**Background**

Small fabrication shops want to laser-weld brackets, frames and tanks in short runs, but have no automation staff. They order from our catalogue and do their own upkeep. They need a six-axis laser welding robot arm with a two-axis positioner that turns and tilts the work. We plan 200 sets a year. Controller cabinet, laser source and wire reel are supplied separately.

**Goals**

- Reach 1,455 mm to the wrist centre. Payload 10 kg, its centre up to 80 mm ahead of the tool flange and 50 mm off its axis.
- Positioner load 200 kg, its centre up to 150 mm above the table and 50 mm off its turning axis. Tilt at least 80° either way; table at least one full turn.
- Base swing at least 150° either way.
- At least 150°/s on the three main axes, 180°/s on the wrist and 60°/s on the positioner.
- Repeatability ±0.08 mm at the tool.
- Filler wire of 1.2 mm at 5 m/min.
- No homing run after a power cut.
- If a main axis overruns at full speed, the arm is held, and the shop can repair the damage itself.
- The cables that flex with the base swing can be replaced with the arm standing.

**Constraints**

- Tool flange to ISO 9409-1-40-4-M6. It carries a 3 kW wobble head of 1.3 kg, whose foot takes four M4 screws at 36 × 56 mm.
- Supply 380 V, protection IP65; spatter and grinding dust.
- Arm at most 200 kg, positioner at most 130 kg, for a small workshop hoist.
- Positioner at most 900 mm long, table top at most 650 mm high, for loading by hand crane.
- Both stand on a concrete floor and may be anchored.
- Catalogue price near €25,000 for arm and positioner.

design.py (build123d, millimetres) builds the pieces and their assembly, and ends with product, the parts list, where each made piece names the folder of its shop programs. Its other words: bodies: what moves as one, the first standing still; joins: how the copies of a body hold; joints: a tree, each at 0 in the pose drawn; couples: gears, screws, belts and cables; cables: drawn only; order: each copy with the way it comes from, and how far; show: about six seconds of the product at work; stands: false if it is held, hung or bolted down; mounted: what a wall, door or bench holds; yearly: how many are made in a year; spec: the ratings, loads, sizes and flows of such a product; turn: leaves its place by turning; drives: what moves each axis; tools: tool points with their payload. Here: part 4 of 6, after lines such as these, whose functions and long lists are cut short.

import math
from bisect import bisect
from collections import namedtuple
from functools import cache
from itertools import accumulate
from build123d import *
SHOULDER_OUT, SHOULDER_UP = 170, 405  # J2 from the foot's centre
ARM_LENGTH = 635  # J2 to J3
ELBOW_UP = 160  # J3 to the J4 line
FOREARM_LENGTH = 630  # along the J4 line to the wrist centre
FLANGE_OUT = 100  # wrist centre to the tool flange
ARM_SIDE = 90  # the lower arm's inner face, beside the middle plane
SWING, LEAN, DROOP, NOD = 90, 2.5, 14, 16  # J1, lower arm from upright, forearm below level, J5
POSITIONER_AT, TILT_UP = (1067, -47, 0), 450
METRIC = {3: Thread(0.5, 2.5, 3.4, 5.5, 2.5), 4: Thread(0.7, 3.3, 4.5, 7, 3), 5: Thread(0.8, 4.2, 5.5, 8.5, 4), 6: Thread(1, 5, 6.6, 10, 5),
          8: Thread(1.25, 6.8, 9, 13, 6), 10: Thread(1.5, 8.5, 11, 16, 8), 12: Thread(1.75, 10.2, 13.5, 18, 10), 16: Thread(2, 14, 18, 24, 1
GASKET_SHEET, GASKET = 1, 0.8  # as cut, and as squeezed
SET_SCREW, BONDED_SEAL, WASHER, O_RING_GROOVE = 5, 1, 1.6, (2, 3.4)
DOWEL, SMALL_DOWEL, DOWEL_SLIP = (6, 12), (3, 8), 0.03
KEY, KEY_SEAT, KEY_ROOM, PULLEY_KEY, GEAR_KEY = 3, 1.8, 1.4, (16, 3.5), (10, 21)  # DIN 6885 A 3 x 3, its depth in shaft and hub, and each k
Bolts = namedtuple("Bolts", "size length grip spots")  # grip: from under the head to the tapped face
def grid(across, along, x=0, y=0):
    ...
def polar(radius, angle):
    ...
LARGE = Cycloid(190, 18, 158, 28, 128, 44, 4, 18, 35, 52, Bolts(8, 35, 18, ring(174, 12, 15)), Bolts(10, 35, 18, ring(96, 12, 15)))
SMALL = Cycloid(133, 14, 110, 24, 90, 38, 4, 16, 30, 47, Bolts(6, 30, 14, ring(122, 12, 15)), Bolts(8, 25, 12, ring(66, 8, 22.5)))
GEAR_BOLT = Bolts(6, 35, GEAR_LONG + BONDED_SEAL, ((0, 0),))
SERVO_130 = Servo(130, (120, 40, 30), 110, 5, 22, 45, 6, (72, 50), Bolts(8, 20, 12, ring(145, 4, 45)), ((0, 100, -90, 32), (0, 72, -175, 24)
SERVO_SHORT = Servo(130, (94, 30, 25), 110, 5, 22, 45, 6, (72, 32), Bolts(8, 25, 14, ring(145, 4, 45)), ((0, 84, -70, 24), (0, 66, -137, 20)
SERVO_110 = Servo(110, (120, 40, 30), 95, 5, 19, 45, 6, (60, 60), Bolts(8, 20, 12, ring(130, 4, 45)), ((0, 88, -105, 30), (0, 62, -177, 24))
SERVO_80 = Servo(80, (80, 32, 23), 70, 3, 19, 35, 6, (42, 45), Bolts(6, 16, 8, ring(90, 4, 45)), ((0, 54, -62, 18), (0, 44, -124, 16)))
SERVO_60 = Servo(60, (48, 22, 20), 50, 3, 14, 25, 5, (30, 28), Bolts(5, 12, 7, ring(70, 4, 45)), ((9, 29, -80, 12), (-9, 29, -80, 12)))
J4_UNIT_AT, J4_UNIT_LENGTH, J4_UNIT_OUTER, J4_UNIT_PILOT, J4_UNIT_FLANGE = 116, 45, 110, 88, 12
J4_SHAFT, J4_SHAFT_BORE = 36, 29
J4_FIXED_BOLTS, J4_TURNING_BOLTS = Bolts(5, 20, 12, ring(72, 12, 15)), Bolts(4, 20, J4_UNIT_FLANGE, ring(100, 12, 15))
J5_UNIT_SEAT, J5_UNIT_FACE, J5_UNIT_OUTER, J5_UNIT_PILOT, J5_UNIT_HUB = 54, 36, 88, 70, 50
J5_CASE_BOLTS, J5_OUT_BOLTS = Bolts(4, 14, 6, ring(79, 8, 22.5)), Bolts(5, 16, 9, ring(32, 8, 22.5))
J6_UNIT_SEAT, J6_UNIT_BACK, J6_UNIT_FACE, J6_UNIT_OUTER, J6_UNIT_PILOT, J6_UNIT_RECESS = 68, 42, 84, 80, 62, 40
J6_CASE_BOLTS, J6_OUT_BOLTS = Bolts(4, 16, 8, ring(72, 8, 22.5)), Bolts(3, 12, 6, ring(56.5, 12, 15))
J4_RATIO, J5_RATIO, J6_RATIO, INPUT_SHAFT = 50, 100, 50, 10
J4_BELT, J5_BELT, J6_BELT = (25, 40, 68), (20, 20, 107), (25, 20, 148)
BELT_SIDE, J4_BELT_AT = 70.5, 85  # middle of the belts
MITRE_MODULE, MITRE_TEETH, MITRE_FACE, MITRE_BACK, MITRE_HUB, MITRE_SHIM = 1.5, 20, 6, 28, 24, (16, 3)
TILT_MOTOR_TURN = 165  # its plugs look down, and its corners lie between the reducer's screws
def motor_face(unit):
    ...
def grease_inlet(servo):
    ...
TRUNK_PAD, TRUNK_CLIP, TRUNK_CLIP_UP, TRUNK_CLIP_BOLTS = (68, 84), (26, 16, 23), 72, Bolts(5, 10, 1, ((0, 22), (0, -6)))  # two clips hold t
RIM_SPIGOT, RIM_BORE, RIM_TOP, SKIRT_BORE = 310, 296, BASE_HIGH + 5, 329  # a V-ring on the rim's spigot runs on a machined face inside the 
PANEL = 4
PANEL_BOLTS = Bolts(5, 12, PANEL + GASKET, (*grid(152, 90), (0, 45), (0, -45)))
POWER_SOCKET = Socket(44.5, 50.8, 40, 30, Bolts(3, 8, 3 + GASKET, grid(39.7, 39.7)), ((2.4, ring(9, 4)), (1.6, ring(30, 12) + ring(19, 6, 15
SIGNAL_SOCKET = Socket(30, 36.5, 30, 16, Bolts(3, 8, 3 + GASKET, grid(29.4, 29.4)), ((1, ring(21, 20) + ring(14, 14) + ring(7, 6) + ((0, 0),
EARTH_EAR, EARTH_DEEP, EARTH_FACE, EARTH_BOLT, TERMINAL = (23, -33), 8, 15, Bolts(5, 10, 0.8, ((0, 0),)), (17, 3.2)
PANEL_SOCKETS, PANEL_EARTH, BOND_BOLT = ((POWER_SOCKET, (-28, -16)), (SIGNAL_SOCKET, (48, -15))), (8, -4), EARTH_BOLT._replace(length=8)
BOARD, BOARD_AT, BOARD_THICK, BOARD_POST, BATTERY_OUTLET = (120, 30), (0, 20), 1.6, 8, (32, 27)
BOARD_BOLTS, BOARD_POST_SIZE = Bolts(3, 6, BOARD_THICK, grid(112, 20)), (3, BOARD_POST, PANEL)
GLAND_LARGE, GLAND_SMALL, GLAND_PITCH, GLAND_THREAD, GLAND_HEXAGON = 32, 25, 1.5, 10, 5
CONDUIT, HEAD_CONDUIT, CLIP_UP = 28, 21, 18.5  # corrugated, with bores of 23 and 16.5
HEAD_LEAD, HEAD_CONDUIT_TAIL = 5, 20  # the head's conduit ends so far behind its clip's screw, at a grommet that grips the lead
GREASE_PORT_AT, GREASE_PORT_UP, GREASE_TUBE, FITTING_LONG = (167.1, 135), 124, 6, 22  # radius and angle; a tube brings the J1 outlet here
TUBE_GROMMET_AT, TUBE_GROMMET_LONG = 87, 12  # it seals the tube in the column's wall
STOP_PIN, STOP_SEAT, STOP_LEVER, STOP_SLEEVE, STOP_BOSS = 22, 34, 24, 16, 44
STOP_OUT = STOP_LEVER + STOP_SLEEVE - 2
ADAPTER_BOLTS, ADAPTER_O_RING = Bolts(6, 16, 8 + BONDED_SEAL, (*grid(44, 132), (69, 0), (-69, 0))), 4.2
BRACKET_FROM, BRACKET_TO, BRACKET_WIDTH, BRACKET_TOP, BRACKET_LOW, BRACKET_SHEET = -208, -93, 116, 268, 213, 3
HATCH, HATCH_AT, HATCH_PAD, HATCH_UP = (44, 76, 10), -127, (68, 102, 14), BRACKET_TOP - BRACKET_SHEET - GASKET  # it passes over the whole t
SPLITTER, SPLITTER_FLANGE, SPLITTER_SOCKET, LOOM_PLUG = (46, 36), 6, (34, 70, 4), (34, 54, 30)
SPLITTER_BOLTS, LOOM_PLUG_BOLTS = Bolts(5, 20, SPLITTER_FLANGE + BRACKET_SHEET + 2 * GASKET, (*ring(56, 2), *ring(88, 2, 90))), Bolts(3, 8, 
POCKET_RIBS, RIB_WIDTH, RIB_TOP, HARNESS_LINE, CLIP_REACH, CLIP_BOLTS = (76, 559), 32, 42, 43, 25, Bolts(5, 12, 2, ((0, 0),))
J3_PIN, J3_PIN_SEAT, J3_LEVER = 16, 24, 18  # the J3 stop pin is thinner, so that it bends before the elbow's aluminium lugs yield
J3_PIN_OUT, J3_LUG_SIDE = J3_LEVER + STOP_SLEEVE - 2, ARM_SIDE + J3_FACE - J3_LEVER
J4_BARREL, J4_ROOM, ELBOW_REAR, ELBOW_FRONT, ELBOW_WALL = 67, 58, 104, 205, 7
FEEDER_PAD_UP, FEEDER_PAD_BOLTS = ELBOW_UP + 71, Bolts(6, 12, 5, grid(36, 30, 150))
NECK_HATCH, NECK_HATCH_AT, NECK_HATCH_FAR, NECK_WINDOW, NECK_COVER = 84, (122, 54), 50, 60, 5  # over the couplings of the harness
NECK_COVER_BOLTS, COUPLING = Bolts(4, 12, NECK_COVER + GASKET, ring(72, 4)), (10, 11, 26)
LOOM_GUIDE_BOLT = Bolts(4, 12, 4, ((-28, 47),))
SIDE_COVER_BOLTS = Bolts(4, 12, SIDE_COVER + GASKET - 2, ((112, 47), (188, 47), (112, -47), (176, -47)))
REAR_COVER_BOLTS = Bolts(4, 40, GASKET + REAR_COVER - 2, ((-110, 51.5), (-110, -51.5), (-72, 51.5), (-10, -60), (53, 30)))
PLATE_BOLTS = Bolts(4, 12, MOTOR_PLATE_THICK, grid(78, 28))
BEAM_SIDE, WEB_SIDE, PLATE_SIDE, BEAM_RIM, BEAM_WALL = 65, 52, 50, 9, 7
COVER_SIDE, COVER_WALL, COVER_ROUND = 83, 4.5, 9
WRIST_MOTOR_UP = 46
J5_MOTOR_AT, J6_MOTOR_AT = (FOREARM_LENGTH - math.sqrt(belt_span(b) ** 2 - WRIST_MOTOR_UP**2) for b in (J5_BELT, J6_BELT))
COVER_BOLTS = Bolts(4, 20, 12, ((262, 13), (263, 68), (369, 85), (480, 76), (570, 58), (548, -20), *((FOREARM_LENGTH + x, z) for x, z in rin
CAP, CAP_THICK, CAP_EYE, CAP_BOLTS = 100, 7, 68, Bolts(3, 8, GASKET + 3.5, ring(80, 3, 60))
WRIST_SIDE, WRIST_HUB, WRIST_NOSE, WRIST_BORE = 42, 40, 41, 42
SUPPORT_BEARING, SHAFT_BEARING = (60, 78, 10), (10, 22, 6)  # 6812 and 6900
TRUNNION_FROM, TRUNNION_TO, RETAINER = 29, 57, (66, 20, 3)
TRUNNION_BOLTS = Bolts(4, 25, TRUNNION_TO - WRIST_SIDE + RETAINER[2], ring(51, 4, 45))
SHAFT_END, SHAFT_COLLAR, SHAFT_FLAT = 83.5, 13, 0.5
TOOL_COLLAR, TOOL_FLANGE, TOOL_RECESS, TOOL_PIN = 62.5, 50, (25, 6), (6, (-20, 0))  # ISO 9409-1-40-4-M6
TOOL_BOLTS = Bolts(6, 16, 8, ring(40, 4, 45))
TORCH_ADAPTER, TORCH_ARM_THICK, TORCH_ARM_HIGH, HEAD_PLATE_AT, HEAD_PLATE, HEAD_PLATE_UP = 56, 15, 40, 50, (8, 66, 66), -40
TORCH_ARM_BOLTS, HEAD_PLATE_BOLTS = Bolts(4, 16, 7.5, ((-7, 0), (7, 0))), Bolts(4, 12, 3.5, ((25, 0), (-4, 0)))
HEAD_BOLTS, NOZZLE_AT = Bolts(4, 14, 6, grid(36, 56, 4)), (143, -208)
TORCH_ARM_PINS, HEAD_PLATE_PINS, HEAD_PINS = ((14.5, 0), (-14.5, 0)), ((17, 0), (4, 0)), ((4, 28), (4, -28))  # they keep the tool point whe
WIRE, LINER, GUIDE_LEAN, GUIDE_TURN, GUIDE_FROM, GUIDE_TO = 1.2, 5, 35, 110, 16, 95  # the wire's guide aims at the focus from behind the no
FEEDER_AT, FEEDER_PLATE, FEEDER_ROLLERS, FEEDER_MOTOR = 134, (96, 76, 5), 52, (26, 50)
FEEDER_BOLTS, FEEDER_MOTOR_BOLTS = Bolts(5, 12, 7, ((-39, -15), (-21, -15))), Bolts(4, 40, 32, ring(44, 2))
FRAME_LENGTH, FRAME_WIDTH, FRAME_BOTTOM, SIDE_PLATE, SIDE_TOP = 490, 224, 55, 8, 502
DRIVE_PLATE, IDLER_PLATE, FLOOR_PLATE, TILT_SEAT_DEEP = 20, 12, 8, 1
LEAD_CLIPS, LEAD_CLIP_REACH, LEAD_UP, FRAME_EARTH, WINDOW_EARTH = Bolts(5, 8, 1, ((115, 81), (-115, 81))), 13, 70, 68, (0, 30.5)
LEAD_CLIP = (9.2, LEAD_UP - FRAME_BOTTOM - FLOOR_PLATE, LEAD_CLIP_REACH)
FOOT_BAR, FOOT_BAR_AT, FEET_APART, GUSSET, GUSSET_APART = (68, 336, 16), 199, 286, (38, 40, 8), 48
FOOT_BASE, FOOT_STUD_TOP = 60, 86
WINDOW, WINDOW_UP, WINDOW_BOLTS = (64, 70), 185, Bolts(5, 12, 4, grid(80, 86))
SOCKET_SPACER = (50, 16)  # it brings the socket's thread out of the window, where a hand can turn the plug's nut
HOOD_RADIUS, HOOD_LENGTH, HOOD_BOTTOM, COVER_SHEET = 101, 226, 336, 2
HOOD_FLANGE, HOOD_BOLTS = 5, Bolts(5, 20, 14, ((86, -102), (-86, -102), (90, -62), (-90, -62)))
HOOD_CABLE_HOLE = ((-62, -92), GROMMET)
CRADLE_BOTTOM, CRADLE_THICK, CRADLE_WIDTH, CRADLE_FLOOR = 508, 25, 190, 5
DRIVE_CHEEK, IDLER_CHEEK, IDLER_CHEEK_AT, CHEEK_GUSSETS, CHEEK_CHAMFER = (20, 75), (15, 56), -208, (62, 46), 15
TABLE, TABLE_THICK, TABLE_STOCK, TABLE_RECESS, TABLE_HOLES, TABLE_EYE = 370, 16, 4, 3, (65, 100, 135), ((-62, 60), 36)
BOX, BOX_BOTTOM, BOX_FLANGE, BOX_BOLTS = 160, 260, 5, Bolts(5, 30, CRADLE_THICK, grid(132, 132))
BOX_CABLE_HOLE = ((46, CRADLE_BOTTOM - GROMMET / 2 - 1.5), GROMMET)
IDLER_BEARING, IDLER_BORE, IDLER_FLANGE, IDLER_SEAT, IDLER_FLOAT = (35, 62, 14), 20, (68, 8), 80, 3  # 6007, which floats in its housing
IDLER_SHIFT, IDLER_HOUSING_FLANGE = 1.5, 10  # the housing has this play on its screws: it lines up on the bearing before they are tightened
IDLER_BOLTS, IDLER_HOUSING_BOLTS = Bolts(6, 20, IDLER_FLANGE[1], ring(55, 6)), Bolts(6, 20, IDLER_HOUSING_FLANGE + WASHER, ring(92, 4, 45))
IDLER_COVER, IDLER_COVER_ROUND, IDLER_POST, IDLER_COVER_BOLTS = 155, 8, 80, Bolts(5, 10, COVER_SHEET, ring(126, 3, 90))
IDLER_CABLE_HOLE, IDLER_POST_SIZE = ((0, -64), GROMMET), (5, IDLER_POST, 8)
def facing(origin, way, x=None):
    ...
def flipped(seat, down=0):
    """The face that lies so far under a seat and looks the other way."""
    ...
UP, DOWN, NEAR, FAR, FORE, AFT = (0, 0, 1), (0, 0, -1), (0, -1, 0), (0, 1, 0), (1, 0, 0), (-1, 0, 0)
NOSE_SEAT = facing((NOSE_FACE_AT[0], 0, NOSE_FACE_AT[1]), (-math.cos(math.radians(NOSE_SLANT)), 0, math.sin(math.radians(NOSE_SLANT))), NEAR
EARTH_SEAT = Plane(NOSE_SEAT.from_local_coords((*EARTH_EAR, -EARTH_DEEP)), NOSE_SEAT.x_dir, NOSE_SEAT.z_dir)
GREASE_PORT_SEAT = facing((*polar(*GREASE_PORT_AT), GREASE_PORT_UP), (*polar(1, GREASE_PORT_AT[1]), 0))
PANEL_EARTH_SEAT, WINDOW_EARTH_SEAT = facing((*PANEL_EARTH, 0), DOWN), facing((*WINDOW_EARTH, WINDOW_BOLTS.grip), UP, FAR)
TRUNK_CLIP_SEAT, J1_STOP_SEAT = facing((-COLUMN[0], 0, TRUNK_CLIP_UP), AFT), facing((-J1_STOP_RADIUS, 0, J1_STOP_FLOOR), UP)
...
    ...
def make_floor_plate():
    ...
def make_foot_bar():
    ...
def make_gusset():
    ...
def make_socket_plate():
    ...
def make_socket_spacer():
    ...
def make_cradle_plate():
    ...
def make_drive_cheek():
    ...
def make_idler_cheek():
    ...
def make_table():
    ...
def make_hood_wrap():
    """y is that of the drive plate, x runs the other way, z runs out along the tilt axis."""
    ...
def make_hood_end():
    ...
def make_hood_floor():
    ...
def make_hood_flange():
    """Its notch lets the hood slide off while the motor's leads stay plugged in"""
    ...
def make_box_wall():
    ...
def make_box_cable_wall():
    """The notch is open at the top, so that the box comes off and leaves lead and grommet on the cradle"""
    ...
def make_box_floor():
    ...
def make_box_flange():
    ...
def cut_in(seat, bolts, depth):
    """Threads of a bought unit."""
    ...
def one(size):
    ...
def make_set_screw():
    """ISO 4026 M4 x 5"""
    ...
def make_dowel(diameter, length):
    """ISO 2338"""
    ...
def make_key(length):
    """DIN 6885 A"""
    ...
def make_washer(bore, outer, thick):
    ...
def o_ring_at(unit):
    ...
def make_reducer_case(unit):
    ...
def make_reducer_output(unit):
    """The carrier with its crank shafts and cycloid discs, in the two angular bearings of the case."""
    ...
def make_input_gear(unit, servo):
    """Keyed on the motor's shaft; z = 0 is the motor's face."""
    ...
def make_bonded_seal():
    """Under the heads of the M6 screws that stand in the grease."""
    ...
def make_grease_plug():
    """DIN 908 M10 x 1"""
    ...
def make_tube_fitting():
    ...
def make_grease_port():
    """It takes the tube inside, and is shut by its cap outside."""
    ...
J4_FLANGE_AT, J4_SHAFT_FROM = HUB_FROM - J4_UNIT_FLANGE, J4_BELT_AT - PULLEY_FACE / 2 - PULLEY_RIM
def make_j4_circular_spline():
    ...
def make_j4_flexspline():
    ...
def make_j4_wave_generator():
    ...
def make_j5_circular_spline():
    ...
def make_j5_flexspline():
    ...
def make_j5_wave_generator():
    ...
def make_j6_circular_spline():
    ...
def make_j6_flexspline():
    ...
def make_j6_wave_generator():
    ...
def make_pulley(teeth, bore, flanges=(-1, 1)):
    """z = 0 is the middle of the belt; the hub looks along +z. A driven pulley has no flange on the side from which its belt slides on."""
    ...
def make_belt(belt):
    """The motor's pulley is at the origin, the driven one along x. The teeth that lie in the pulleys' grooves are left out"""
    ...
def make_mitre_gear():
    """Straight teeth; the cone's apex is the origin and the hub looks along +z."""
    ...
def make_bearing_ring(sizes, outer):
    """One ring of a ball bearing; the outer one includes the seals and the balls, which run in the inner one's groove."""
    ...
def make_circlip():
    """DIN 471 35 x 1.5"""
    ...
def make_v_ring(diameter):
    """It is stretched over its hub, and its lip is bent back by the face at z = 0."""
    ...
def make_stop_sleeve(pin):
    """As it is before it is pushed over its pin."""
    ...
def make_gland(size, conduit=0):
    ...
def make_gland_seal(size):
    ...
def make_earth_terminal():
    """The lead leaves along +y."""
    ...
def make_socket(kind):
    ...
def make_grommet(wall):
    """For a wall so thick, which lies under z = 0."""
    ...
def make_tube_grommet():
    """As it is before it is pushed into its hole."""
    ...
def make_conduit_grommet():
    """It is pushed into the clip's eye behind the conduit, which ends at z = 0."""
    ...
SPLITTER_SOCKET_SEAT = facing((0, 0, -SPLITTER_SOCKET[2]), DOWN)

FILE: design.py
def make_splitter():
    """Moulded over the arm's harness where it branches; its flange lies on z = 0, with the socket for the J1 loom under it"""
    with BuildPart() as block:
        extrude(panel(Plane.XY, *HATCH_PAD), SPLITTER_FLANGE)
        turned(Plane.XY, [(0, 0), (SPLITTER[0] / 2, 0), (SPLITTER[0] / 2, SPLITTER[1], 3), (0, SPLITTER[1])])
        extrude(panel(Plane.XY, *SPLITTER_SOCKET[:2], 6), -SPLITTER_SOCKET[2])
        cleared(Plane.XY.offset(SPLITTER_FLANGE), SPLITTER_BOLTS, SPLITTER_FLANGE)
        cut_in(SPLITTER_SOCKET_SEAT, LOOM_PLUG_BOLTS, thread_depth(LOOM_PLUG_BOLTS))
    return block.part


def make_loom_plug():
    """z = 0 is the face that mates; it passes the connector box, the trough and the turret's hatch"""
    with BuildPart() as plug:
        extrude(panel(Plane.XY, *SPLITTER_SOCKET[:2], 6), LOOM_PLUG_BOLTS.grip)
        extrude(panel(Plane.XY, *LOOM_PLUG[:2], 4), LOOM_PLUG[2])
        cleared(Plane.XY.offset(LOOM_PLUG_BOLTS.grip), LOOM_PLUG_BOLTS)
    return plug.part


def make_coupling():
    """Plug and socket of one lead, which runs along z; they are drawn as one"""
    with BuildPart() as pair:
        extrude(panel(Plane.XY, *COUPLING[:2], 1.5), COUPLING[2])
    return pair.part


def make_conduit_clip(conduit, tail=0):
    """A rib in its eye grips the conduit by a groove."""
    drop = (CONDUIT - conduit) / 2
    with BuildPart() as clip:
        extrude(panel(Plane.XY, 15, 13, 2), CLIP_BOLTS.grip)
        extrude(outline(Plane.XZ, [(6, 0.2), (9.5, 2.6), (17 + drop, 5.8 + drop), (15 + drop, 7.8 + drop), (8.6, 4.2), (6, CLIP_BOLTS.grip)]), 6.5, both=True)
        eye = facing((CLIP_REACH, 0, CLIP_UP), FAR)
        rod(eye, conduit + 3.5, -6.5, 6.5 + tail)
        rod(eye, conduit + 0.2, -7, 7 + tail, mode=Mode.SUBTRACT)
        cleared(Plane.XY.offset(CLIP_BOLTS.grip), CLIP_BOLTS)
    return clip.part


def make_lead_clip(bore, up, reach):
    eye = facing((0, reach, up), FORE)
    with BuildPart() as clip:
        extrude(panel(Plane.XY, 12, reach + 7, 1, (0, reach / 2 - 2.5)), LEAD_CLIPS.grip)
        rod(eye, 2 * up - 1, -6, 6)
        rod(eye, bore, -6, 6, mode=Mode.SUBTRACT)
        cleared(Plane.XY.offset(LEAD_CLIPS.grip), one(LEAD_CLIPS.size), LEAD_CLIPS.grip)
    return clip.part


def make_post(size, length, stud):
    """Hexagon standoff, stud below and thread above."""
    with BuildPart() as post:
        hexagon(Plane.XY, METRIC[size].head - 0.5 * (size > 3), length)
        rod(Plane.XY, size, -stud, 0)
        cut_in(Plane.XY.offset(length), one(size), 2 * size)
    return post.part


def make_levelling_foot():
    with BuildPart() as foot:
        turned(Plane.XY, [(0, 0), (FOOT_BASE / 2, 0), (FOOT_BASE / 2, 4, 2), (14, 16, 4), (8, 17), (8, FOOT_STUD_TOP - 1), (7, FOOT_STUD_TOP), (0, FOOT_STUD_TOP)])
        hexagon(Plane.XY.offset(17), 17, 7)
    return foot.part


def make_lock_nut():
    """ISO 4035 M16"""
    with BuildPart() as nut:
        hexagon(Plane.XY, 24, 8)
        rod(Plane.XY, 16, 0, 8, mode=Mode.SUBTRACT)
    return nut.part


# The feeder stands on z = 0, with its rollers toward -y.
FEEDER_FRONT, FEEDER_BACK, FEEDER_HIGH, ROLLER_UP, FEEDER_KNOBS = -50, -25, 76, 31, ((38, -38), (-40, -38))
KNOB_STUDS, FEEDER_MOTOR_SEAT = Bolts(5, 9, 0, FEEDER_KNOBS), facing((FEEDER_MOTOR[0], FEEDER_BACK + 22, FEEDER_MOTOR[1]), FAR)

FEEDER_FACE, ROLLER_WIDE, ROLLER_SCREWS = facing((0, FEEDER_FRONT, 0), NEAR), 6, Bolts(4, 7, 1, ((FEEDER_ROLLERS / 2, ROLLER_UP), (-FEEDER_ROLLERS / 2, ROLLER_UP)))
ROLLER, ROLLER_BORE, ROLLER_GROOVE, PRESSURE_ROLL, FEEDER_GEARS, FEEDER_GEARS_AT, FEEDER_GUIDES = 28, 14, 0.7, 18, (14, 38), (-12, -6), 58
WIRE_SEAT = facing((0, FEEDER_FRONT - ROLLER_WIDE / 2, ROLLER_UP + ROLLER / 2 - ROLLER_GROOVE + WIRE / 2), FORE)  # the wire's line, through both grooves


def make_feeder_body():
    front = FEEDER_FACE
    with BuildPart() as body:
        extrude(outline(front, [(-52, 0, 14), (52, 0, 14), (54, 48, 6), (46, FEEDER_HIGH - 4, 8), (0, FEEDER_HIGH - 6), (-50, FEEDER_HIGH, 10), (-56, 48, 6)]), FEEDER_FRONT - FEEDER_BACK)
        for side in (1, -1):  # pressure arms and their pivots
            extrude(outline(front, [(side * 3, 49, 4), (side * 26, 51), (side * 47, 49, 4), (side * 43, 68, 4), (side * 3, 66, 4)][::side]), ROLLER_WIDE + 1)
            rod(front, 7, ROLLER_WIDE, ROLLER_WIDE + 3, [(side * 9, 58)])
        # The idle pressure rolls bite 0.2 into the wire; they are drawn as one with their sprung arms
        rod(front, PRESSURE_ROLL, 0, ROLLER_WIDE, [(x, WIRE_SEAT.origin.Z + (WIRE + PRESSURE_ROLL) / 2 - 0.2) for x, _ in ROLLER_SCREWS.spots])
        for start, end in ((-FEEDER_GUIDES, -41), (-11, 11), (41, FEEDER_GUIDES)):  # wire guides
            rod(WIRE_SEAT, 7, start, end)
            rod(WIRE_SEAT, WIRE + 0.6, start, end, mode=Mode.SUBTRACT)
        for gear, shaft, spots, low, high in ((FEEDER_GEARS[0], 8, [(0, ROLLER_UP)], -22, FEEDER_GEARS_AT[0]), (FEEDER_GEARS[1], ROLLER_BORE, ROLLER_SCREWS.spots, -20, 0)):
            rod(front, gear + 1, FEEDER_GEARS_AT[0] - 0.1, FEEDER_GEARS_AT[1] + 0.1, spots, Mode.SUBTRACT)
            rod(front, shaft + 0.1, low - 0.5, high, spots, Mode.SUBTRACT)
        rod(front, ROLLER_BORE + 6.5, -2.2, 0, ROLLER_SCREWS.spots, Mode.SUBTRACT)
        rod(Plane.XY, 10, 60, FEEDER_HIGH, FEEDER_KNOBS)
        cut_in(Plane.XY.offset(FEEDER_HIGH), KNOB_STUDS, 12)
        extrude(panel(Plane.XY, 34, 24, 3, (-30, -17)), FEEDER_BOLTS.grip)
        cleared(Plane.XY.offset(FEEDER_BOLTS.grip), FEEDER_BOLTS)
        rod(facing((0, FEEDER_BACK, 0), NEAR), 62, -22, 0, [FEEDER_MOTOR])  # gear head
        cut_in(FEEDER_MOTOR_SEAT, FEEDER_MOTOR_BOLTS, 11)
    return body.part


def make_feeder_motor():
    with BuildPart() as motor:
        turned(FEEDER_MOTOR_SEAT, [(0, 0), (29, 0), (29, 66, 2), (0, 66)])
        cleared(FEEDER_MOTOR_SEAT.offset(FEEDER_MOTOR_BOLTS.grip), FEEDER_MOTOR_BOLTS, sink=40)
    return motor.part


def make_feeder_pinion():
    """The gear head's output; z = 0 is the feeder's face. The teeth of the unit's gears are left out"""
    with BuildPart() as pinion:
        rod(Plane.XY, FEEDER_GEARS[0] - 0.2, *FEEDER_GEARS_AT)
        rod(Plane.XY, 8, -22, FEEDER_GEARS_AT[0])
    return pinion.part


def roller_key(high, mode):
    extrude(panel(Plane.XY.offset(0.2), 3, 3, 0, (ROLLER_BORE / 2, 0)), high, mode=mode)


def make_feeder_spindle():
    """Carries a feed roll on its shoulder and key."""
    top = ROLLER_WIDE - ROLLER_SCREWS.grip
    with BuildPart() as spindle:
        rod(Plane.XY, ROLLER_BORE, -20, top)
        rod(Plane.XY, FEEDER_GEARS[1] - 0.2, *FEEDER_GEARS_AT)
        rod(Plane.XY, ROLLER_BORE + 6, -2, 0.2)
        roller_key(top - 0.2, Mode.ADD)
        cut_in(Plane.XY.offset(top), one(ROLLER_SCREWS.size), 9)
    return spindle.part


def make_feeder_roller():
    r, middle = ROLLER / 2, ROLLER_WIDE / 2
    with BuildPart() as roller:
        turned(Plane.XY, [(ROLLER_BORE / 2, 0.2), (r, 0.2), (r, middle - 0.7), (r - ROLLER_GROOVE, middle - 0.3), (r - ROLLER_GROOVE, middle + 0.3), (r, middle + 0.7), (r, ROLLER_WIDE), (ROLLER_BORE / 2, ROLLER_WIDE)])
        roller_key(ROLLER_WIDE, Mode.SUBTRACT)
    return roller.part


def make_roller_screw():
    with BuildPart() as screw:
        turned(Plane.XY, [(0, -ROLLER_SCREWS.length), (2, -ROLLER_SCREWS.length), (2, 0), (9, 0), (9, 3, 1), (0, 3)])
    return screw.part


def make_feeder_knob():
    with BuildPart() as knob:
        turned(Plane.XY, [(0, 0), (5, 0), (5, 4), (9, 8), (9, 29, 4), (0, 29)])
        rod(Plane.XY, KNOB_STUDS.size, -KNOB_STUDS.length, 0)
    return knob.part


# The laser head hangs on the head plate; its axes are those of the torch.
HEAD_SEAT = HEAD_PLATE_SEAT.offset(HEAD_PLATE[0])
FIBRE_AT, WOBBLE_AT, HEAD_TOP = 98, 136, -8


def make_laser_head():
    foot, x = HEAD_PLATE_AT + HEAD_PLATE[0], NOZZLE_AT[0]
    with BuildPart() as head:
        extrude(panel(HEAD_SEAT, 52, HEAD_PLATE[1], 3, (4, 0)), HEAD_BOLTS.grip)
        cleared(HEAD_SEAT.offset(HEAD_BOLTS.grip), HEAD_BOLTS)
        reamed(HEAD_SEAT.offset(HEAD_BOLTS.grip), SMALL_DOWEL[0] + DOWEL_SLIP, HEAD_BOLTS.grip, HEAD_PINS[:1])
        with BuildSketch(HEAD_SEAT), Locations(HEAD_PINS[1]):  # the second dowel stands in a slot and only sets the angle
            SlotOverall(SMALL_DOWEL[0] + 1, SMALL_DOWEL[0] + DOWEL_SLIP, rotation=90)
        extrude(amount=HEAD_BOLTS.grip, mode=Mode.SUBTRACT)
        extrude(outline(Plane.XZ, [(foot + 2, -58), (100, -58), (100, -61), (136, -61, 3), (136, HEAD_TOP, 3), (foot + 2, HEAD_TOP)]), 19, both=True)  # mirror housing
        extrude(outline(Plane.XZ, [(104, -56), (133, -56), (133, -13), (112, -13), (104, -24)]), 23, both=True)  # lids
        turned(facing((FIBRE_AT, 0, HEAD_TOP), UP), [(0, 0), (16, 0), (16, 28), (11, 30), (11, 44), (13, 46), (13, 56), (9.5, 58), (9.5, 100, 3), (0, 100)])  # collimator and fibre plug
        turned(facing((WOBBLE_AT - 3, 0, HEAD_TOP - 6), UP), [(0, 0), (9, 0), (9, 72), (13, 74), (13, 114, 2), (0, 114)])  # wobble motor and its plug
        extrude(panel(Plane.XY.offset(-60), 24, 26, 3, (118, 0)), -27)  # focusing lens
        extrude(panel(Plane.XY.offset(-84), 26, 26, 4, (WOBBLE_AT, 0)), -34)  # window drawer
        turned(facing((x - 2, 0, -118), DOWN), [(0, 0), (10, 0), (8, 8), (4, 9), (4, 58), (0, 58)])
        for z, diameter, start in ((-30, 16, 134), (-98, 7, 147)):  # water and gas ports
            turned(facing((start, 0, z), FORE), [(0, 0), (diameter / 3, 0), (diameter / 3, 155 - start), (diameter / 2, 156 - start), (diameter / 2, 164 - start), (0, 164 - start)])
    return head.part


def make_nozzle():
    with BuildPart() as nozzle:
        turned(facing((NOZZLE_AT[0] - 2, 0, NOZZLE_AT[1]), UP), [(1.5, 0), (4, 0), (5.5, 12), (5.5, 32), (1.5, 32)])
    return nozzle.part


FOCUS = Vector(NOZZLE_AT[0] - 2, 0, NOZZLE_AT[1] - 8)
GUIDE_SEAT = Plane(FOCUS, (*polar(1, GUIDE_TURN + 90), 0), (*polar(math.sin(math.radians(GUIDE_LEAN)), GUIDE_TURN), math.cos(math.radians(GUIDE_LEAN))))


def make_wire_guide():
    """Clamped on the nozzle's tube; it takes the liner, and its tip leads the wire to the focus"""
    clamp = facing(FOCUS + (0, 0, 56), UP, (*polar(1, GUIDE_TURN), 0))
    reach = 60 * math.tan(math.radians(GUIDE_LEAN))
    with BuildPart() as guide:
        turned(GUIDE_SEAT, [(0, GUIDE_FROM), (1.2, GUIDE_FROM), (2, GUIDE_FROM + 6), (2, 55), (3.5, 57), (3.5, GUIDE_TO), (0, GUIDE_TO)])
        rod(clamp, 14, 0, 8)
        extrude(panel(clamp, reach, 5, 0, (reach / 2, 0)), 8)
        rod(clamp, 8, 0, 8, mode=Mode.SUBTRACT)
        rod(GUIDE_SEAT, WIRE + 0.3, GUIDE_FROM, GUIDE_TO, mode=Mode.SUBTRACT)
    return guide.part


# ================================================================ Places
def on(link, seat, out=0):
    return link * seat.offset(out).location


def lifted(place, out):
    return place * Pos(0, 0, out)


def behind(place, down=0):
    """Looks the other way, from so far under a place."""
    return place * Pos(0, 0, -down) * Rot(180, 0, 0)


def point(place, x=0, y=0, z=0):
    return [round(v, 3) for v in (place * Pos(x, y, z)).position]


def heading(place, local=UP):
    return [round(v, 6) for v in (place * Pos(local)).position - place.position]


FLOOR, BASE, POSITIONER = Pos(), Rot(0, 0, -SWING), Pos(POSITIONER_AT)
SHOULDER, ARM_WAY = Vector(SHOULDER_OUT, 0, SHOULDER_UP), Vector(UP).rotate(Axis.Y, LEAN)
ARM = Plane(SHOULDER - (0, ARM_SIDE, 0), ARM_WAY, NEAR).location
ELBOW = Pos(SHOULDER + ARM_WAY * ARM_LENGTH) * Rot(0, DROOP, 0)
FOREARM = lifted(ELBOW, ELBOW_UP)
WRIST = FOREARM * Pos(FOREARM_LENGTH, 0, 0) * Rot(0, NOD, 0)
TORCH = WRIST * Pos(FLANGE_OUT, 0, 0) * Rot(0, -TORCH_ANGLE, 0)
J4_LINE, J5_LINE, J6_LINE = on(FOREARM, facing((0, 0, 0), FORE)), on(FOREARM, side_seat(0, 1, FOREARM_LENGTH)), on(WRIST, J6_SEAT, -J6_UNIT_SEAT)
TRUNNION, TOOL = on(WRIST, side_seat(0, -1)), on(WRIST, facing((0, 0, 0), FORE))
CROSS_SHAFT = TRUNNION * Rot(0, 0, 180 / MITRE_TEETH)
NOSE_PLATE, FEEDER = on(BASE, NOSE_SEAT, GASKET), ELBOW * Pos(FEEDER_AT, 0, FEEDER_PAD_UP + FEEDER_PLATE[2])
BOARD_POSTS = behind(NOSE_PLATE * Pos(*BOARD_AT))
CAPS = [on(FOREARM, side_seat(COVER_SIDE, side, FOREARM_LENGTH)) for side in (-1, 1)]
TILT_LINE, HOOD = on(POSITIONER, TILT_SEAT, LARGE.flange + DRIVE_PLATE - TILT_SEAT_DEEP), on(POSITIONER, facing((FRAME_LENGTH / 2, 0, TILT_UP), FORE, FAR))
IDLER_FACE, IDLER_SHAFT = (on(POSITIONER, facing((x, 0, TILT_UP), AFT, way)) for x, way in ((-FRAME_LENGTH / 2, NEAR), (IDLER_CHEEK_AT, FAR)))
WINDOW_PLATE, TABLE_PLACE = TILT_LINE * Pos(0, WINDOW_UP - TILT_UP), on(POSITIONER, TURN_SEAT, SMALL.reach - TABLE_RECESS)
SOCKETS = [*((kind, NOSE_PLATE * Pos(*at, PANEL)) for kind, at in PANEL_SOCKETS), (POWER_SOCKET, behind(WINDOW_PLATE, SOCKET_SPACER[1]))]
SOCKET_BOLTS = [POWER_SOCKET.bolts, SIGNAL_SOCKET.bolts, POWER_SOCKET.bolts._replace(length=25)]
ADAPTER, FRAME_FLOOR = on(FLOOR, J1_SEAT, -motor_face(LARGE)), POSITIONER * Pos((IDLER_PLATE - DRIVE_PLATE) / 2, 0, FRAME_BOTTOM)
EARTHS = [on(BASE, EARTH_SEAT), on(lifted(TILT_LINE, -DRIVE_PLATE), FRAME_EARTH_SEAT), on(NOSE_PLATE, PANEL_EARTH_SEAT), on(WINDOW_PLATE, WINDOW_EARTH_SEAT)]
FEET = [POSITIONER * Pos(x, y) for x, y in grid(2 * FOOT_BAR_AT, FEET_APART)]
GUSSETS = [POSITIONER * Plane((x + shift, y, FRAME_BOTTOM), (0, y, 0), (y, 0, 0)).location for x, y in grid(2 * FOOT_BAR_AT, FRAME_WIDTH) for shift in (GUSSET_APART / 2, -GUSSET_APART / 2)]
CHEEK_RIBS = [POSITIONER * Plane((x, side * y, CRADLE_BOTTOM), (way, 0, 0), (0, way, 0)).location
              for x, y, way in ((DRIVE_CHEEK_AT - DRIVE_CHEEK[0], CHEEK_GUSSETS[0], -1), (IDLER_CHEEK_AT + IDLER_CHEEK[0], CHEEK_GUSSETS[1], 1)) for side in (1, -1)]
GROMMETS = [TILT_LINE * Pos(HOOD_CABLE_HOLE[0]), IDLER_FACE * Pos(IDLER_CABLE_HOLE[0]), on(POSITIONER, facing((-BOX / 2, *BOX_CABLE_HOLE[0]), AFT))]
STOP_PINS, J3_BUFFER = [on(BASE, J1_STOP_SEAT), on(ARM, J2_STOP_SEAT)], on(ARM, J3_BUFFER_SEAT)
LARGE_GLAND, NECK_HATCH_PLACE = on(ELBOW, NECK_GLAND_SEAT), on(ELBOW, NECK_HATCH_SEAT)
SMALL_GLAND, SPLITTER_PLACE = lifted(NECK_HATCH_PLACE, GASKET + NECK_COVER), Pos(HATCH_AT, 0, BRACKET_TOP + GASKET)
LOOM_PLUG_PLACE, TRUNK_CLIPS = on(SPLITTER_PLACE, SPLITTER_SOCKET_SEAT), [on(BASE, TRUNK_CLIP_SEAT) * Pos(spot) * Rot(0, 0, 90) for spot in TRUNK_CLIP_BOLTS.spots]
# The couplings in the elbow's neck, in two fours: the leads of J3, feeder and head, and those of the wrist.
COUPLINGS = [on(ELBOW, facing((x + u, y, z + v), FAR)) for x, y, z in ((113, -11, 48), (138, -20, 54)) for u, v in grid(12, 13)]
CLIPS, HEAD_CLIP = [on(ARM, seat) for seat in CLIP_SEATS], on(FOREARM, HOSE_CLIP_SEAT)
LINER_CLIP, CONDUIT_GROMMET = lifted(HEAD_CLIP, CLIP_BOLTS.grip) * Rot(0, 0, 90), on(HEAD_CLIP, facing((CLIP_REACH, HEAD_CONDUIT_TAIL, CLIP_UP), FAR))
TUBE_GROMMET = on(BASE, GREASE_PORT_SEAT, TUBE_GROMMET_AT - GREASE_PORT_AT[0])
FEED_PINION, *FEED_ROLLS = (on(FEEDER, FEEDER_FACE) * Pos(spot) for spot in ((0, ROLLER_UP), *ROLLER_SCREWS.spots))
TORCH_PINS = [on(TORCH, seat, -SMALL_DOWEL[1] / 2) * Pos(spot) for seat, spots in ((TORCH_ROOT, TORCH_ARM_PINS), (HEAD_PLATE_SEAT, HEAD_PLATE_PINS), (HEAD_SEAT, HEAD_PINS)) for spot in spots]

# Cycloidal drives: the reducer's kind, the case's seat, the bodies that carry case and output, the turn of the output's holes and of the motor's plugs.
Drive = namedtuple("Drive", "kind unit servo seat case_on output_on twist spin")
CYCLOIDS = {"J1": Drive("Swing", LARGE, SERVO_110, J1_SEAT.location, "turret", "base", 0, 90),
            "J2": Drive("Large", LARGE, SERVO_130, J2_SEAT.location, "turret", "lower arm", 90 - LEAN, 90),
            "J3": Drive("Small", SMALL, SERVO_80, on(ELBOW, J3_SEAT), "elbow", "lower arm", 90 - LEAN + DROOP, 0),
            "tilt": Drive("Tilt", LARGE, SERVO_SHORT, on(POSITIONER, TILT_SEAT), "base", "cradle", 0, TILT_MOTOR_TURN),
            "turn": Drive("Small", SMALL, SERVO_80, on(POSITIONER, TURN_SEAT), "cradle", "table", 0, 60)}
OUTPUTS = {axis: lifted(d.seat, d.unit.reach) * Rot(0, 0, d.twist) for axis, d in CYCLOIDS.items()}
PLATES = {"J4": on(ELBOW, J4_PLATE_SEAT), "J5": on(FOREARM, side_seat(PLATE_SIDE, 1, J5_MOTOR_AT, WRIST_MOTOR_UP)), "J6": on(FOREARM, side_seat(PLATE_SIDE, -1, J6_MOTOR_AT, WRIST_MOTOR_UP))}
Motor = namedtuple("Motor", "servo face body")
MOTORS = {**{axis: Motor(d.servo, lifted(d.seat, -motor_face(d.unit)) * Rot(0, 0, d.spin), d.case_on) for axis, d in CYCLOIDS.items()},
          "J4": Motor(SERVO_60, PLATES["J4"] * Rot(0, 0, 90), "elbow"), "J5": Motor(SERVO_60, PLATES["J5"] * Rot(0, 0, 90), "forearm"), "J6": Motor(SERVO_60, PLATES["J6"] * Rot(0, 0, 90), "forearm")}
GREASE_PLUGS = [*(place for axis, place in OUTPUTS.items() if axis != "J1"),
                *(behind(MOTORS[axis].face * Rot(0, 0, 0 if axis in ("tilt", "turn") else -d.spin)) * Pos(grease_inlet(d.servo)) for axis, d in CYCLOIDS.items()),
                on(WRIST, WRIST_PLUG_SEAT)]
DRIVING = {axis: lifted(MOTORS[axis].face, out) * Rot(0, 180, 0) for axis, out in (("J4", ELBOW_REAR - J4_BELT_AT), ("J5", BELT_SIDE - PLATE_SIDE), ("J6", BELT_SIDE - PLATE_SIDE))}

DRIVEN = {"J4": lifted(J4_LINE, J4_BELT_AT), "J5": lifted(J5_LINE, BELT_SIDE), "J6": lifted(CROSS_SHAFT, BELT_SIDE)}
BELTS = {axis: Plane(DRIVING[axis].position, DRIVEN[axis].position - DRIVING[axis].position, heading(DRIVEN[axis])).location for axis in DRIVEN}
# Keys carry the torque of every pulley and mitre gear; the set screws, with medium thread lock, only hold the hubs along their shafts.
PULLEY_KEYS = [on(hub, facing((0, shaft / 2 - KEY_SEAT, PULLEY_KEY[1]), FAR, UP)) for hub, shaft in zip(DRIVEN.values(), (J4_SHAFT, INPUT_SHAFT, INPUT_SHAFT))]
GEAR_KEYS = [on(hub, facing((0, INPUT_SHAFT / 2 - KEY_SEAT, GEAR_KEY[1]), FAR, UP)) for hub in (J6_LINE, CROSS_SHAFT)]
# Set screws: the hub, the radius that the tip bears on and the height, in the order of motor pulleys, driven pulleys and mitre gears.
SET_SCREWS = [on(hub, facing((tip + SET_SCREW, 0, high), FORE)) for hub, tip, high in (
    *((hub, SERVO_60.shaft / 2, PULLEY_SCREW_AT) for hub in DRIVING.values()),
    *((hub, shaft / 2 - SHAFT_FLAT, PULLEY_SCREW_AT) for hub, shaft in zip(DRIVEN.values(), (J4_SHAFT, INPUT_SHAFT, INPUT_SHAFT))),
    *((hub, INPUT_SHAFT / 2 - SHAFT_FLAT, MITRE_SCREW_AT) for hub in (J6_LINE, CROSS_SHAFT)))]

# Sets of cap screws, class 12.9: the body, the face that the heads bear on, and the pattern.
# All but the earth screws of base and frame have medium thread lock, as have the board's posts; it also seals the threads that pass through covers and plates.
CASE_BOLTS = {"J1": LARGE.case, "J2": LARGE.case, "J3": SMALL.case, "tilt": TILT_CASE_BOLTS, "turn": TURN_CASE_BOLTS}
OUT_BOLTS = {"J1": LARGE.out, "J2": LARGE.out, "J3": SMALL.out, "tilt": TILT_OUT_BOLTS, "turn": TABLE_BOLTS}
SCREWS = {
    **{f"{axis} case": (d.case_on, behind(d.seat, motor_face(d.unit)) if axis == "tilt" else lifted(d.seat, d.unit.flange), CASE_BOLTS[axis]) for axis, d in CYCLOIDS.items()},
    **{f"{axis} output": (d.output_on, lifted(OUTPUTS[axis], OUT_BOLTS[axis].grip), OUT_BOLTS[axis]) for axis, d in CYCLOIDS.items()},
    **{f"{axis} gear": (f"{axis} rotor", lifted(MOTORS[axis].face, d.servo.shaft_length + GEAR_BOLT.grip), GEAR_BOLT) for axis, d in CYCLOIDS.items()},
    **{f"{axis} motor": (m.body, behind(m.face, m.servo.bolts.grip), m.servo.bolts) for axis, m in MOTORS.items()},
    **{f"{axis} plate": (MOTORS[axis].body, lifted(plate, PLATE_BOLTS.grip), PLATE_BOLTS) for axis, plate in PLATES.items()},
    **{f"socket {k}": ("base", lifted(place, bolts.grip), bolts) for k, ((_, place), bolts) in enumerate(zip(SOCKETS, SOCKET_BOLTS), 1)},
    **{f"clip {k}": ("lower arm", lifted(place, CLIP_BOLTS.grip), CLIP_BOLTS) for k, place in enumerate(CLIPS, 1)},
    "head clip": ("forearm", lifted(LINER_CLIP, LEAD_CLIPS.grip), CLIP_BOLTS),
    **{f"cap {k}": ("forearm", lifted(cap, CAP_BOLTS.grip), CAP_BOLTS) for k, cap in enumerate(CAPS, 1)},
    **{f"{name} cover": ("forearm", on(FOREARM, side_seat(BEAM_SIDE + COVER_BOLTS.grip, side)), cover_bolts(side)) for name, side in (("near", -1), ("far", 1))},
    **{f"earth {k}": ("base", lifted(seat, bolt.grip), bolt) for k, (seat, bolt) in enumerate(zip(EARTHS, (EARTH_BOLT, EARTH_BOLT, BOND_BOLT, BOND_BOLT)), 1)},
    "connector plate": ("base", lifted(NOSE_PLATE, PANEL), PANEL_BOLTS),
    "board": ("base", lifted(BOARD_POSTS, BOARD_POST + BOARD_THICK), BOARD_BOLTS),
    "adapter": ("turret", lifted(ADAPTER, ADAPTER_BOLTS.grip), ADAPTER_BOLTS),
    "trunk clips": ("base", on(BASE, TRUNK_CLIP_SEAT, TRUNK_CLIP_BOLTS.grip), TRUNK_CLIP_BOLTS),
    "splitter": ("turret", lifted(SPLITTER_PLACE, SPLITTER_FLANGE), SPLITTER_BOLTS),
    "loom plug": ("turret", lifted(LOOM_PLUG_PLACE, LOOM_PLUG_BOLTS.grip), LOOM_PLUG_BOLTS),
    "neck cover": ("elbow", SMALL_GLAND, NECK_COVER_BOLTS),
    "loom guide": ("elbow", on(ELBOW, ELBOW_REAR_SEAT, LOOM_GUIDE_BOLT.grip), LOOM_GUIDE_BOLT),
    "J4 case": ("elbow", on(ELBOW, ELBOW_REAR_SEAT), J4_FIXED_BOLTS),
    "J4 output": ("forearm", behind(J4_LINE, -J4_FLANGE_AT), J4_TURNING_BOLTS),
    "rear cover": ("elbow", on(ELBOW, ELBOW_REAR_SEAT, REAR_COVER_BOLTS.grip), REAR_COVER_BOLTS),
    "side cover": ("elbow", on(ELBOW, SIDE_SEAT, SIDE_COVER_BOLTS.grip), SIDE_COVER_BOLTS),
    "feeder bracket": ("elbow", lifted(ELBOW, FEEDER_PAD_UP + FEEDER_PAD_BOLTS.grip), FEEDER_PAD_BOLTS),
    "feeder": ("elbow", lifted(FEEDER, FEEDER_BOLTS.grip), FEEDER_BOLTS),
    "feeder motor": ("elbow", on(FEEDER, FEEDER_MOTOR_SEAT, FEEDER_MOTOR_BOLTS.grip), FEEDER_MOTOR_BOLTS),
    "J5 case": ("forearm", lifted(J5_LINE, J5_UNIT_SEAT + J5_CASE_BOLTS.grip), J5_CASE_BOLTS),
    "J5 output": ("wrist", lifted(TRUNNION, J5_OUT_BOLTS.grip - J5_UNIT_FACE), J5_OUT_BOLTS),
    "trunnion": ("wrist", lifted(TRUNNION, WRIST_SIDE + TRUNNION_BOLTS.grip), TRUNNION_BOLTS),
    "J6 case": ("wrist", lifted(J6_LINE, J6_UNIT_SEAT + J6_CASE_BOLTS.grip), J6_CASE_BOLTS),
    "J6 output": ("flange", lifted(TOOL, J6_UNIT_FACE + J6_OUT_BOLTS.grip), J6_OUT_BOLTS),
    "tool": ("flange", lifted(TOOL, FLANGE_OUT + TOOL_BOLTS.grip), TOOL_BOLTS),
    "torch arm": ("flange", on(TORCH, flipped(TORCH_ROOT, TORCH_ARM_BOLTS.grip)), TORCH_ARM_BOLTS),
    "head plate": ("flange", on(TORCH, HEAD_PLATE_SEAT, HEAD_PLATE_BOLTS.grip), HEAD_PLATE_BOLTS),
    "head": ("flange", on(TORCH, HEAD_SEAT, HEAD_BOLTS.grip), HEAD_BOLTS),
    "socket plate": ("base", lifted(WINDOW_PLATE, WINDOW_BOLTS.grip), WINDOW_BOLTS),
    "hood": ("base", behind(HOOD, HOOD_BOLTS.grip), HOOD_BOLTS._replace(spots=[(x, -y) for x, y in HOOD_BOLTS.spots])),
    "lead clips": ("base", lifted(FRAME_FLOOR, FLOOR_PLATE + LEAD_CLIPS.grip), LEAD_CLIPS),
    "idler housing": ("base", lifted(IDLER_FACE, IDLER_HOUSING_BOLTS.grip), IDLER_HOUSING_BOLTS),
    "idler cover": ("base", lifted(IDLER_FACE, IDLER_POST + IDLER_COVER_BOLTS.grip), IDLER_COVER_BOLTS),
    "idler shaft": ("cradle", lifted(IDLER_SHAFT, IDLER_BOLTS.grip), IDLER_BOLTS),
    "box": ("cradle", lifted(POSITIONER, CRADLE_TOP), BOX_BOLTS),
}
SEALED = [(job, SCREWS[job][1] * Pos(*spot, -BONDED_SEAL)) for job in ("adapter", *(f"{axis} gear" for axis in CYCLOIDS)) for spot in SCREWS[job][2].spots]


def screws(size, length):
    return [face * Pos(spot) for _, face, bolts in SCREWS.values() if bolts[:2] == (size, length) for spot in bolts.spots]


def drives(kind):
    """The cycloidal axes with reducers of one kind or one size."""
    return [axis for axis, drive in CYCLOIDS.items() if kind in (drive.kind, drive.unit)]


def o_rings(unit):
    return [lifted(CYCLOIDS[axis].seat, o_ring_at(unit)) for axis in drives(unit)] + [lifted(ADAPTER, ADAPTER_O_RING)] * (unit is LARGE)


def motors(servo):
    return [motor.face for motor in MOTORS.values() if motor.servo is servo]


if __name__ == "__main__":
    assembly = Compound(children=[
        BASE * make_base(),  # Base-1
        on(BASE, NOSE_SEAT) * make_panel_gasket(),  # Panel gasket-1
        NOSE_PLATE * make_connector_plate(),  # Connector plate-1
        *[BOARD_POSTS * Pos(spot) * make_post(*BOARD_POST_SIZE) for spot in BOARD_BOLTS.spots],  # Board post
        lifted(BOARD_POSTS, BOARD_POST) * make_battery_board(),  # Battery board-1
        SOCKETS[0][1] * make_socket(POWER_SOCKET),  # Power socket-1
        SOCKETS[1][1] * make_socket(SIGNAL_SOCKET),  # Signal socket-1
        SOCKETS[2][1] * make_socket(POWER_SOCKET),  # Positioner socket-1
        *[place * make_earth_terminal() for place in EARTHS],  # Earth terminal
        *[place * make_power_gasket() for kind, place in SOCKETS if kind is POWER_SOCKET],  # Power gasket
        SOCKETS[1][1] * make_socket_gasket(),  # Socket gasket-1
        *[place * make_lead_clip(*TRUNK_CLIP) for place in TRUNK_CLIPS],  # Trunk clip
        on(BASE, V_RING_SEAT) * make_v_ring(RIM_SPIGOT),  # Base V-ring-1
        LARGE_GLAND * make_gland_seal(GLAND_LARGE),  # Gland seal M32-1
        lifted(LARGE_GLAND, GASKET) * make_gland(GLAND_LARGE, CONDUIT),  # Gland M32-1
        SMALL_GLAND * make_gland_seal(GLAND_SMALL),  # Gland seal M25-1
        lifted(SMALL_GLAND, GASKET) * make_gland(GLAND_SMALL),  # Gland M25-1
        *[place * make_stop_pin() for place in STOP_PINS],  # Stop pin
        *[lifted(place, STOP_OUT - STOP_SLEEVE) * make_stop_sleeve(STOP_PIN) for place in STOP_PINS],  # Stop sleeve
        J3_BUFFER * make_j3_stop_pin(),  # J3 stop pin-1
        lifted(J3_BUFFER, J3_PIN_OUT - STOP_SLEEVE) * make_stop_sleeve(J3_PIN),  # Stop buffer-1
        FLOOR * make_turret(),  # Turret-1
        ADAPTER * make_motor_adapter(),  # Motor adapter-1
        FLOOR * make_harness_bracket(),  # Harness bracket-1
        *[place * make_hatch_gasket() for place in (on(FLOOR, HATCH_SEAT), lifted(SPLITTER_PLACE, -GASKET))],  # Hatch gasket
        SPLITTER_PLACE * make_splitter(),  # Harness splitter-1
        LOOM_PLUG_PLACE * make_loom_plug(),  # Loom plug-1
        ARM * make_lower_arm(),  # Lower arm-1
        *[place * make_conduit_clip(CONDUIT) for place in CLIPS],  # Conduit clip
        HEAD_CLIP * make_conduit_clip(HEAD_CONDUIT, HEAD_CONDUIT_TAIL),  # Head conduit clip-1
        LINER_CLIP * make_lead_clip(*LEAD_CLIP),  # Liner clip-1
        ELBOW * make_elbow_housing(),  # Elbow housing-1
        NECK_HATCH_PLACE * make_neck_gasket(),  # Neck gasket-1
        lifted(NECK_HATCH_PLACE, GASKET) * make_neck_cover(),  # Neck cover-1
        *[place * make_coupling() for place in COUPLINGS],  # Lead coupling
        on(ELBOW, ELBOW_REAR_SEAT) * make_loom_guide(),  # Loom guide-1
        on(ELBOW, ELBOW_REAR_SEAT) * make_rear_gasket(),  # Rear gasket-1
        on(ELBOW, ELBOW_REAR_SEAT, GASKET) * make_rear_cover(),  # Rear cover-1
        on(ELBOW, SIDE_SEAT) * make_side_gasket(),  # Side gasket-1
        on(ELBOW, SIDE_SEAT, GASKET) * make_side_cover(),  # Side cover-1
        PLATES["J4"] * make_j4_motor_plate(),  # J4 motor plate-1
        J4_LINE * make_j4_circular_spline(),  # J4 circular spline-1
        J4_LINE * make_j4_flexspline(),  # J4 flexspline-1
        J4_LINE * make_j4_wave_generator(),  # J4 wave generator-1
        J4_LINE * make_cable_sleeve(),  # Cable sleeve-1
        lifted(J4_LINE, ELBOW_FRONT) * make_v_ring(J4_UNIT_OUTER),  # V-ring-1
        FOREARM * make_forearm(),  # Forearm-1
        *[on(FOREARM, facing((0, y, 0), NEAR)) * make_forearm_gasket() for y in (-BEAM_SIDE, BEAM_SIDE + GASKET)],  # Forearm gasket
        FOREARM * make_near_cover(),  # Near cover-1
        FOREARM * make_far_cover(),  # Far cover-1
        *[place * make_cap_gasket() for place in CAPS],  # Cap gasket
        *[lifted(place, GASKET) * make_wrist_cap() for place in CAPS],  # Wrist cap
        *[PLATES[axis] * make_wrist_motor_plate() for axis in ("J5", "J6")],  # Wrist motor plate
        J5_LINE * make_j5_circular_spline(),  # J5 circular spline-1
        on(WRIST, side_seat(0, 1)) * make_j5_flexspline(),  # J5 flexspline-1
        J5_LINE * make_j5_wave_generator(),  # J5 wave generator-1
        WRIST * make_wrist_housing(),  # Wrist housing-1
        TRUNNION * make_trunnion(),  # Trunnion-1
        lifted(TRUNNION, TRUNNION_TO - SUPPORT_BEARING[2]) * make_bearing_ring(SUPPORT_BEARING, outer=False),  # 6812 inner ring-1
        lifted(TRUNNION, TRUNNION_TO - SUPPORT_BEARING[2]) * make_bearing_ring(SUPPORT_BEARING, outer=True),  # 6812 outer ring-1
        lifted(TRUNNION, TRUNNION_TO) * make_bearing_retainer(),  # Bearing retainer-1
        CROSS_SHAFT * make_cross_shaft(),  # Cross shaft-1
        *[lifted(TRUNNION, at) * make_bearing_ring(SHAFT_BEARING, outer=False) for at in SHAFT_BEARINGS_AT],  # 6900 inner ring
        *[lifted(TRUNNION, at) * make_bearing_ring(SHAFT_BEARING, outer=True) for at in SHAFT_BEARINGS_AT],  # 6900 outer ring
        *[place * make_mitre_gear() for place in (J6_LINE, CROSS_SHAFT)],  # Mitre gear
        *[lifted(place, MITRE_BACK) * make_washer(INPUT_SHAFT + 0.1, *MITRE_SHIM) for place in (J6_LINE, CROSS_SHAFT)],  # Gear shim
        J6_LINE * make_j6_circular_spline(),  # J6 circular spline-1
        J6_LINE * make_j6_flexspline(),  # J6 flexspline-1
        J6_LINE * make_j6_wave_generator(),  # J6 wave generator-1
        *[DRIVING[axis] * make_pulley(J4_BELT[0], SERVO_60.shaft) for axis in ("J4", "J6")],  # Motor pulley 25
        DRIVING["J5"] * make_pulley(J5_BELT[0], SERVO_60.shaft),  # Motor pulley 20-1
        DRIVEN["J4"] * make_pulley(J4_BELT[1], J4_SHAFT, (1,)),  # Pulley 40-1
        *[DRIVEN[axis] * make_pulley(J5_BELT[1], INPUT_SHAFT, (-1,)) for axis in ("J5", "J6")],  # Pulley 20
        BELTS["J4"] * make_belt(J4_BELT),  # J4 belt-1
        BELTS["J5"] * make_belt(J5_BELT),  # J5 belt-1
        BELTS["J6"] * make_belt(J6_BELT),  # J6 belt-1
        *[place * make_key(PULLEY_KEY[0]) for place in PULLEY_KEYS],  # Pulley key
        *[place * make_key(GEAR_KEY[0]) for place in GEAR_KEYS],  # Gear key
        *[place * make_set_screw() for place in SET_SCREWS],  # Set screw
        TOOL * make_tool_flange(),  # Tool flange-1
        TOOL * Pos(*TOOL_PIN[1], FLANGE_OUT - DOWEL[1] / 2) * make_dowel(*DOWEL),  # Dowel-1
        *[place * make_dowel(*SMALL_DOWEL) for place in TORCH_PINS],  # Torch dowel
        lifted(TOOL, FLANGE_OUT) * make_torch_adapter(),  # Torch adapter-1
        TORCH * make_torch_arm(),  # Torch arm-1
        on(TORCH, HEAD_PLATE_SEAT) * make_head_plate(),  # Head plate-1
        TORCH * make_laser_head(),  # Laser head-1
        TORCH * make_nozzle(),  # Nozzle-1
        TORCH * make_wire_guide(),  # Wire guide-1
        lifted(ELBOW, FEEDER_PAD_UP) * make_feeder_bracket(),  # Feeder bracket-1
        FEEDER * make_feeder_body(),  # Feeder body-1
        FEEDER * make_feeder_motor(),  # Feeder motor-1
        FEED_PINION * make_feeder_pinion(),  # Feeder pinion-1
        *[place * make_feeder_spindle() for place in FEED_ROLLS],  # Feeder spindle
        *[place * make_feeder_roller() for place in FEED_ROLLS],  # Feeder roller
        *[lifted(place, ROLLER_WIDE) * make_roller_screw() for place in FEED_ROLLS],  # Roller screw
        *[FEEDER * Pos(*spot, FEEDER_HIGH) * make_feeder_knob() for spot in FEEDER_KNOBS],  # Feeder knob
        *[on(POSITIONER, facing((0, y, 0), NEAR)) * make_side_plate() for y in (-FRAME_INSIDE / 2, FRAME_WIDTH / 2)],  # Side plate
        lifted(TILT_LINE, -DRIVE_PLATE) * make_drive_plate(),  # Drive plate-1
        lifted(IDLER_FACE, -IDLER_PLATE) * make_idler_plate(),  # Idler plate-1
        FRAME_FLOOR * make_floor_plate(),  # Floor plate-1
        *[FRAME_FLOOR * Pos(*spot, FLOOR_PLATE) * make_lead_clip(*LEAD_CLIP) for spot in LEAD_CLIPS.spots],  # Lead clip
        *[POSITIONER * Pos(x, 0, FRAME_BOTTOM - FOOT_BAR[2]) * make_foot_bar() for x in (FOOT_BAR_AT, -FOOT_BAR_AT)],  # Foot bar
        *[place * make_gusset() for place in GUSSETS + CHEEK_RIBS],  # Gusset
        *[place * make_levelling_foot() for place in FEET],  # Levelling foot
        *[lifted(place, FRAME_BOTTOM) * make_lock_nut() for place in FEET],  # Lock nut
        WINDOW_PLATE * make_socket_plate(),  # Socket plate-1
        behind(WINDOW_PLATE) * make_socket_spacer(),  # Socket spacer-1
        MOTORS["tilt"].face * make_tilt_cup(),  # Tilt cup-1
        HOOD * make_hood_flange(),  # Hood flange-1
        HOOD * make_hood_wrap(),  # Hood wrap-1
        lifted(HOOD, HOOD_LENGTH - COVER_SHEET) * make_hood_end(),  # Hood end-1
        POSITIONER * Pos((FRAME_LENGTH + HOOD_LENGTH - COVER_SHEET) / 2, 0, HOOD_BOTTOM) * make_hood_floor(),  # Hood floor-1
        lifted(POSITIONER, CRADLE_BOTTOM) * make_cradle_plate(),  # Cradle plate-1

        on(POSITIONER, facing((DRIVE_CHEEK_AT, 0, TILT_UP), FORE, NEAR), -DRIVE_CHEEK[0]) * make_drive_cheek(),  # Drive cheek-1
        lifted(IDLER_SHAFT, -IDLER_CHEEK[0]) * make_idler_cheek(),  # Idler cheek-1
        IDLER_SHAFT * make_idler_shaft(),  # Idler shaft-1
        lifted(IDLER_SHAFT, IDLER_SHOULDER) * make_bearing_ring(IDLER_BEARING, outer=False),  # 6007 inner ring-1
        lifted(IDLER_SHAFT, IDLER_SHOULDER) * make_bearing_ring(IDLER_BEARING, outer=True),  # 6007 outer ring-1
        lifted(IDLER_SHAFT, IDLER_SHOULDER + IDLER_BEARING[2]) * make_circlip(),  # Circlip-1
        IDLER_FACE * make_idler_housing(),  # Idler housing-1
        *[IDLER_FACE * Pos(*spot, IDLER_HOUSING_FLANGE) * make_washer(6.4, 12, WASHER) for spot in IDLER_HOUSING_BOLTS.spots],  # Washer M6
        *[IDLER_FACE * Pos(spot) * make_post(*IDLER_POST_SIZE) for spot in IDLER_COVER_BOLTS.spots],  # Cover post
        IDLER_FACE * make_idler_cover(),  # Idler cover-1
        MOTORS["turn"].face * make_turn_cup(),  # Turn cup-1
        lifted(POSITIONER, CRADLE_BOTTOM - BOX_FLANGE) * make_box_flange(),  # Box flange-1
        lifted(POSITIONER, BOX_BOTTOM + COVER_SHEET) * make_box_cable_wall(),  # Box cable wall-1
        lifted(POSITIONER, BOX_BOTTOM + COVER_SHEET) * Rot(0, 0, 180) * make_box_wall(),  # Box wall-1
        lifted(POSITIONER, BOX_BOTTOM) * make_box_floor(),  # Box floor-1
        GROMMETS[0] * make_grommet(DRIVE_PLATE),  # Hood grommet-1
        GROMMETS[1] * make_grommet(IDLER_PLATE),  # Idler grommet-1
        GROMMETS[2] * make_grommet(COVER_SHEET),  # Box grommet-1
        TABLE_PLACE * make_table(),  # Table-1
        OUTPUTS["J1"] * make_tube_fitting(),  # Tube fitting-1
        TUBE_GROMMET * make_tube_grommet(),  # Tube grommet-1
        CONDUIT_GROMMET * make_conduit_grommet(),  # Conduit grommet-1
        on(BASE, GREASE_PORT_SEAT) * make_grease_port(),  # Grease port-1
        *[place * make_bonded_seal() for _, place in SEALED],  # Bonded seal
        *[place * make_grease_plug() for place in GREASE_PLUGS],  # Grease plug
        *[CYCLOIDS[axis].seat * make_reducer_case(LARGE) for axis in drives("Swing")],  # Swing reducer case
        *[lifted(OUTPUTS[axis], -LARGE.reach) * make_reducer_output(LARGE) for axis in drives("Swing")],  # Swing reducer output
        *[MOTORS[axis].face * make_input_gear(LARGE, SERVO_110) for axis in drives("Swing")],  # Swing input gear
        *[CYCLOIDS[axis].seat * make_reducer_case(LARGE) for axis in drives("Large")],  # Large reducer case
        *[lifted(OUTPUTS[axis], -LARGE.reach) * make_reducer_output(LARGE) for axis in drives("Large")],  # Large reducer output
        *[MOTORS[axis].face * make_input_gear(LARGE, SERVO_130) for axis in drives("Large")],  # Large input gear
        *[CYCLOIDS[axis].seat * make_reducer_case(SMALL) for axis in drives("Small")],  # Small reducer case
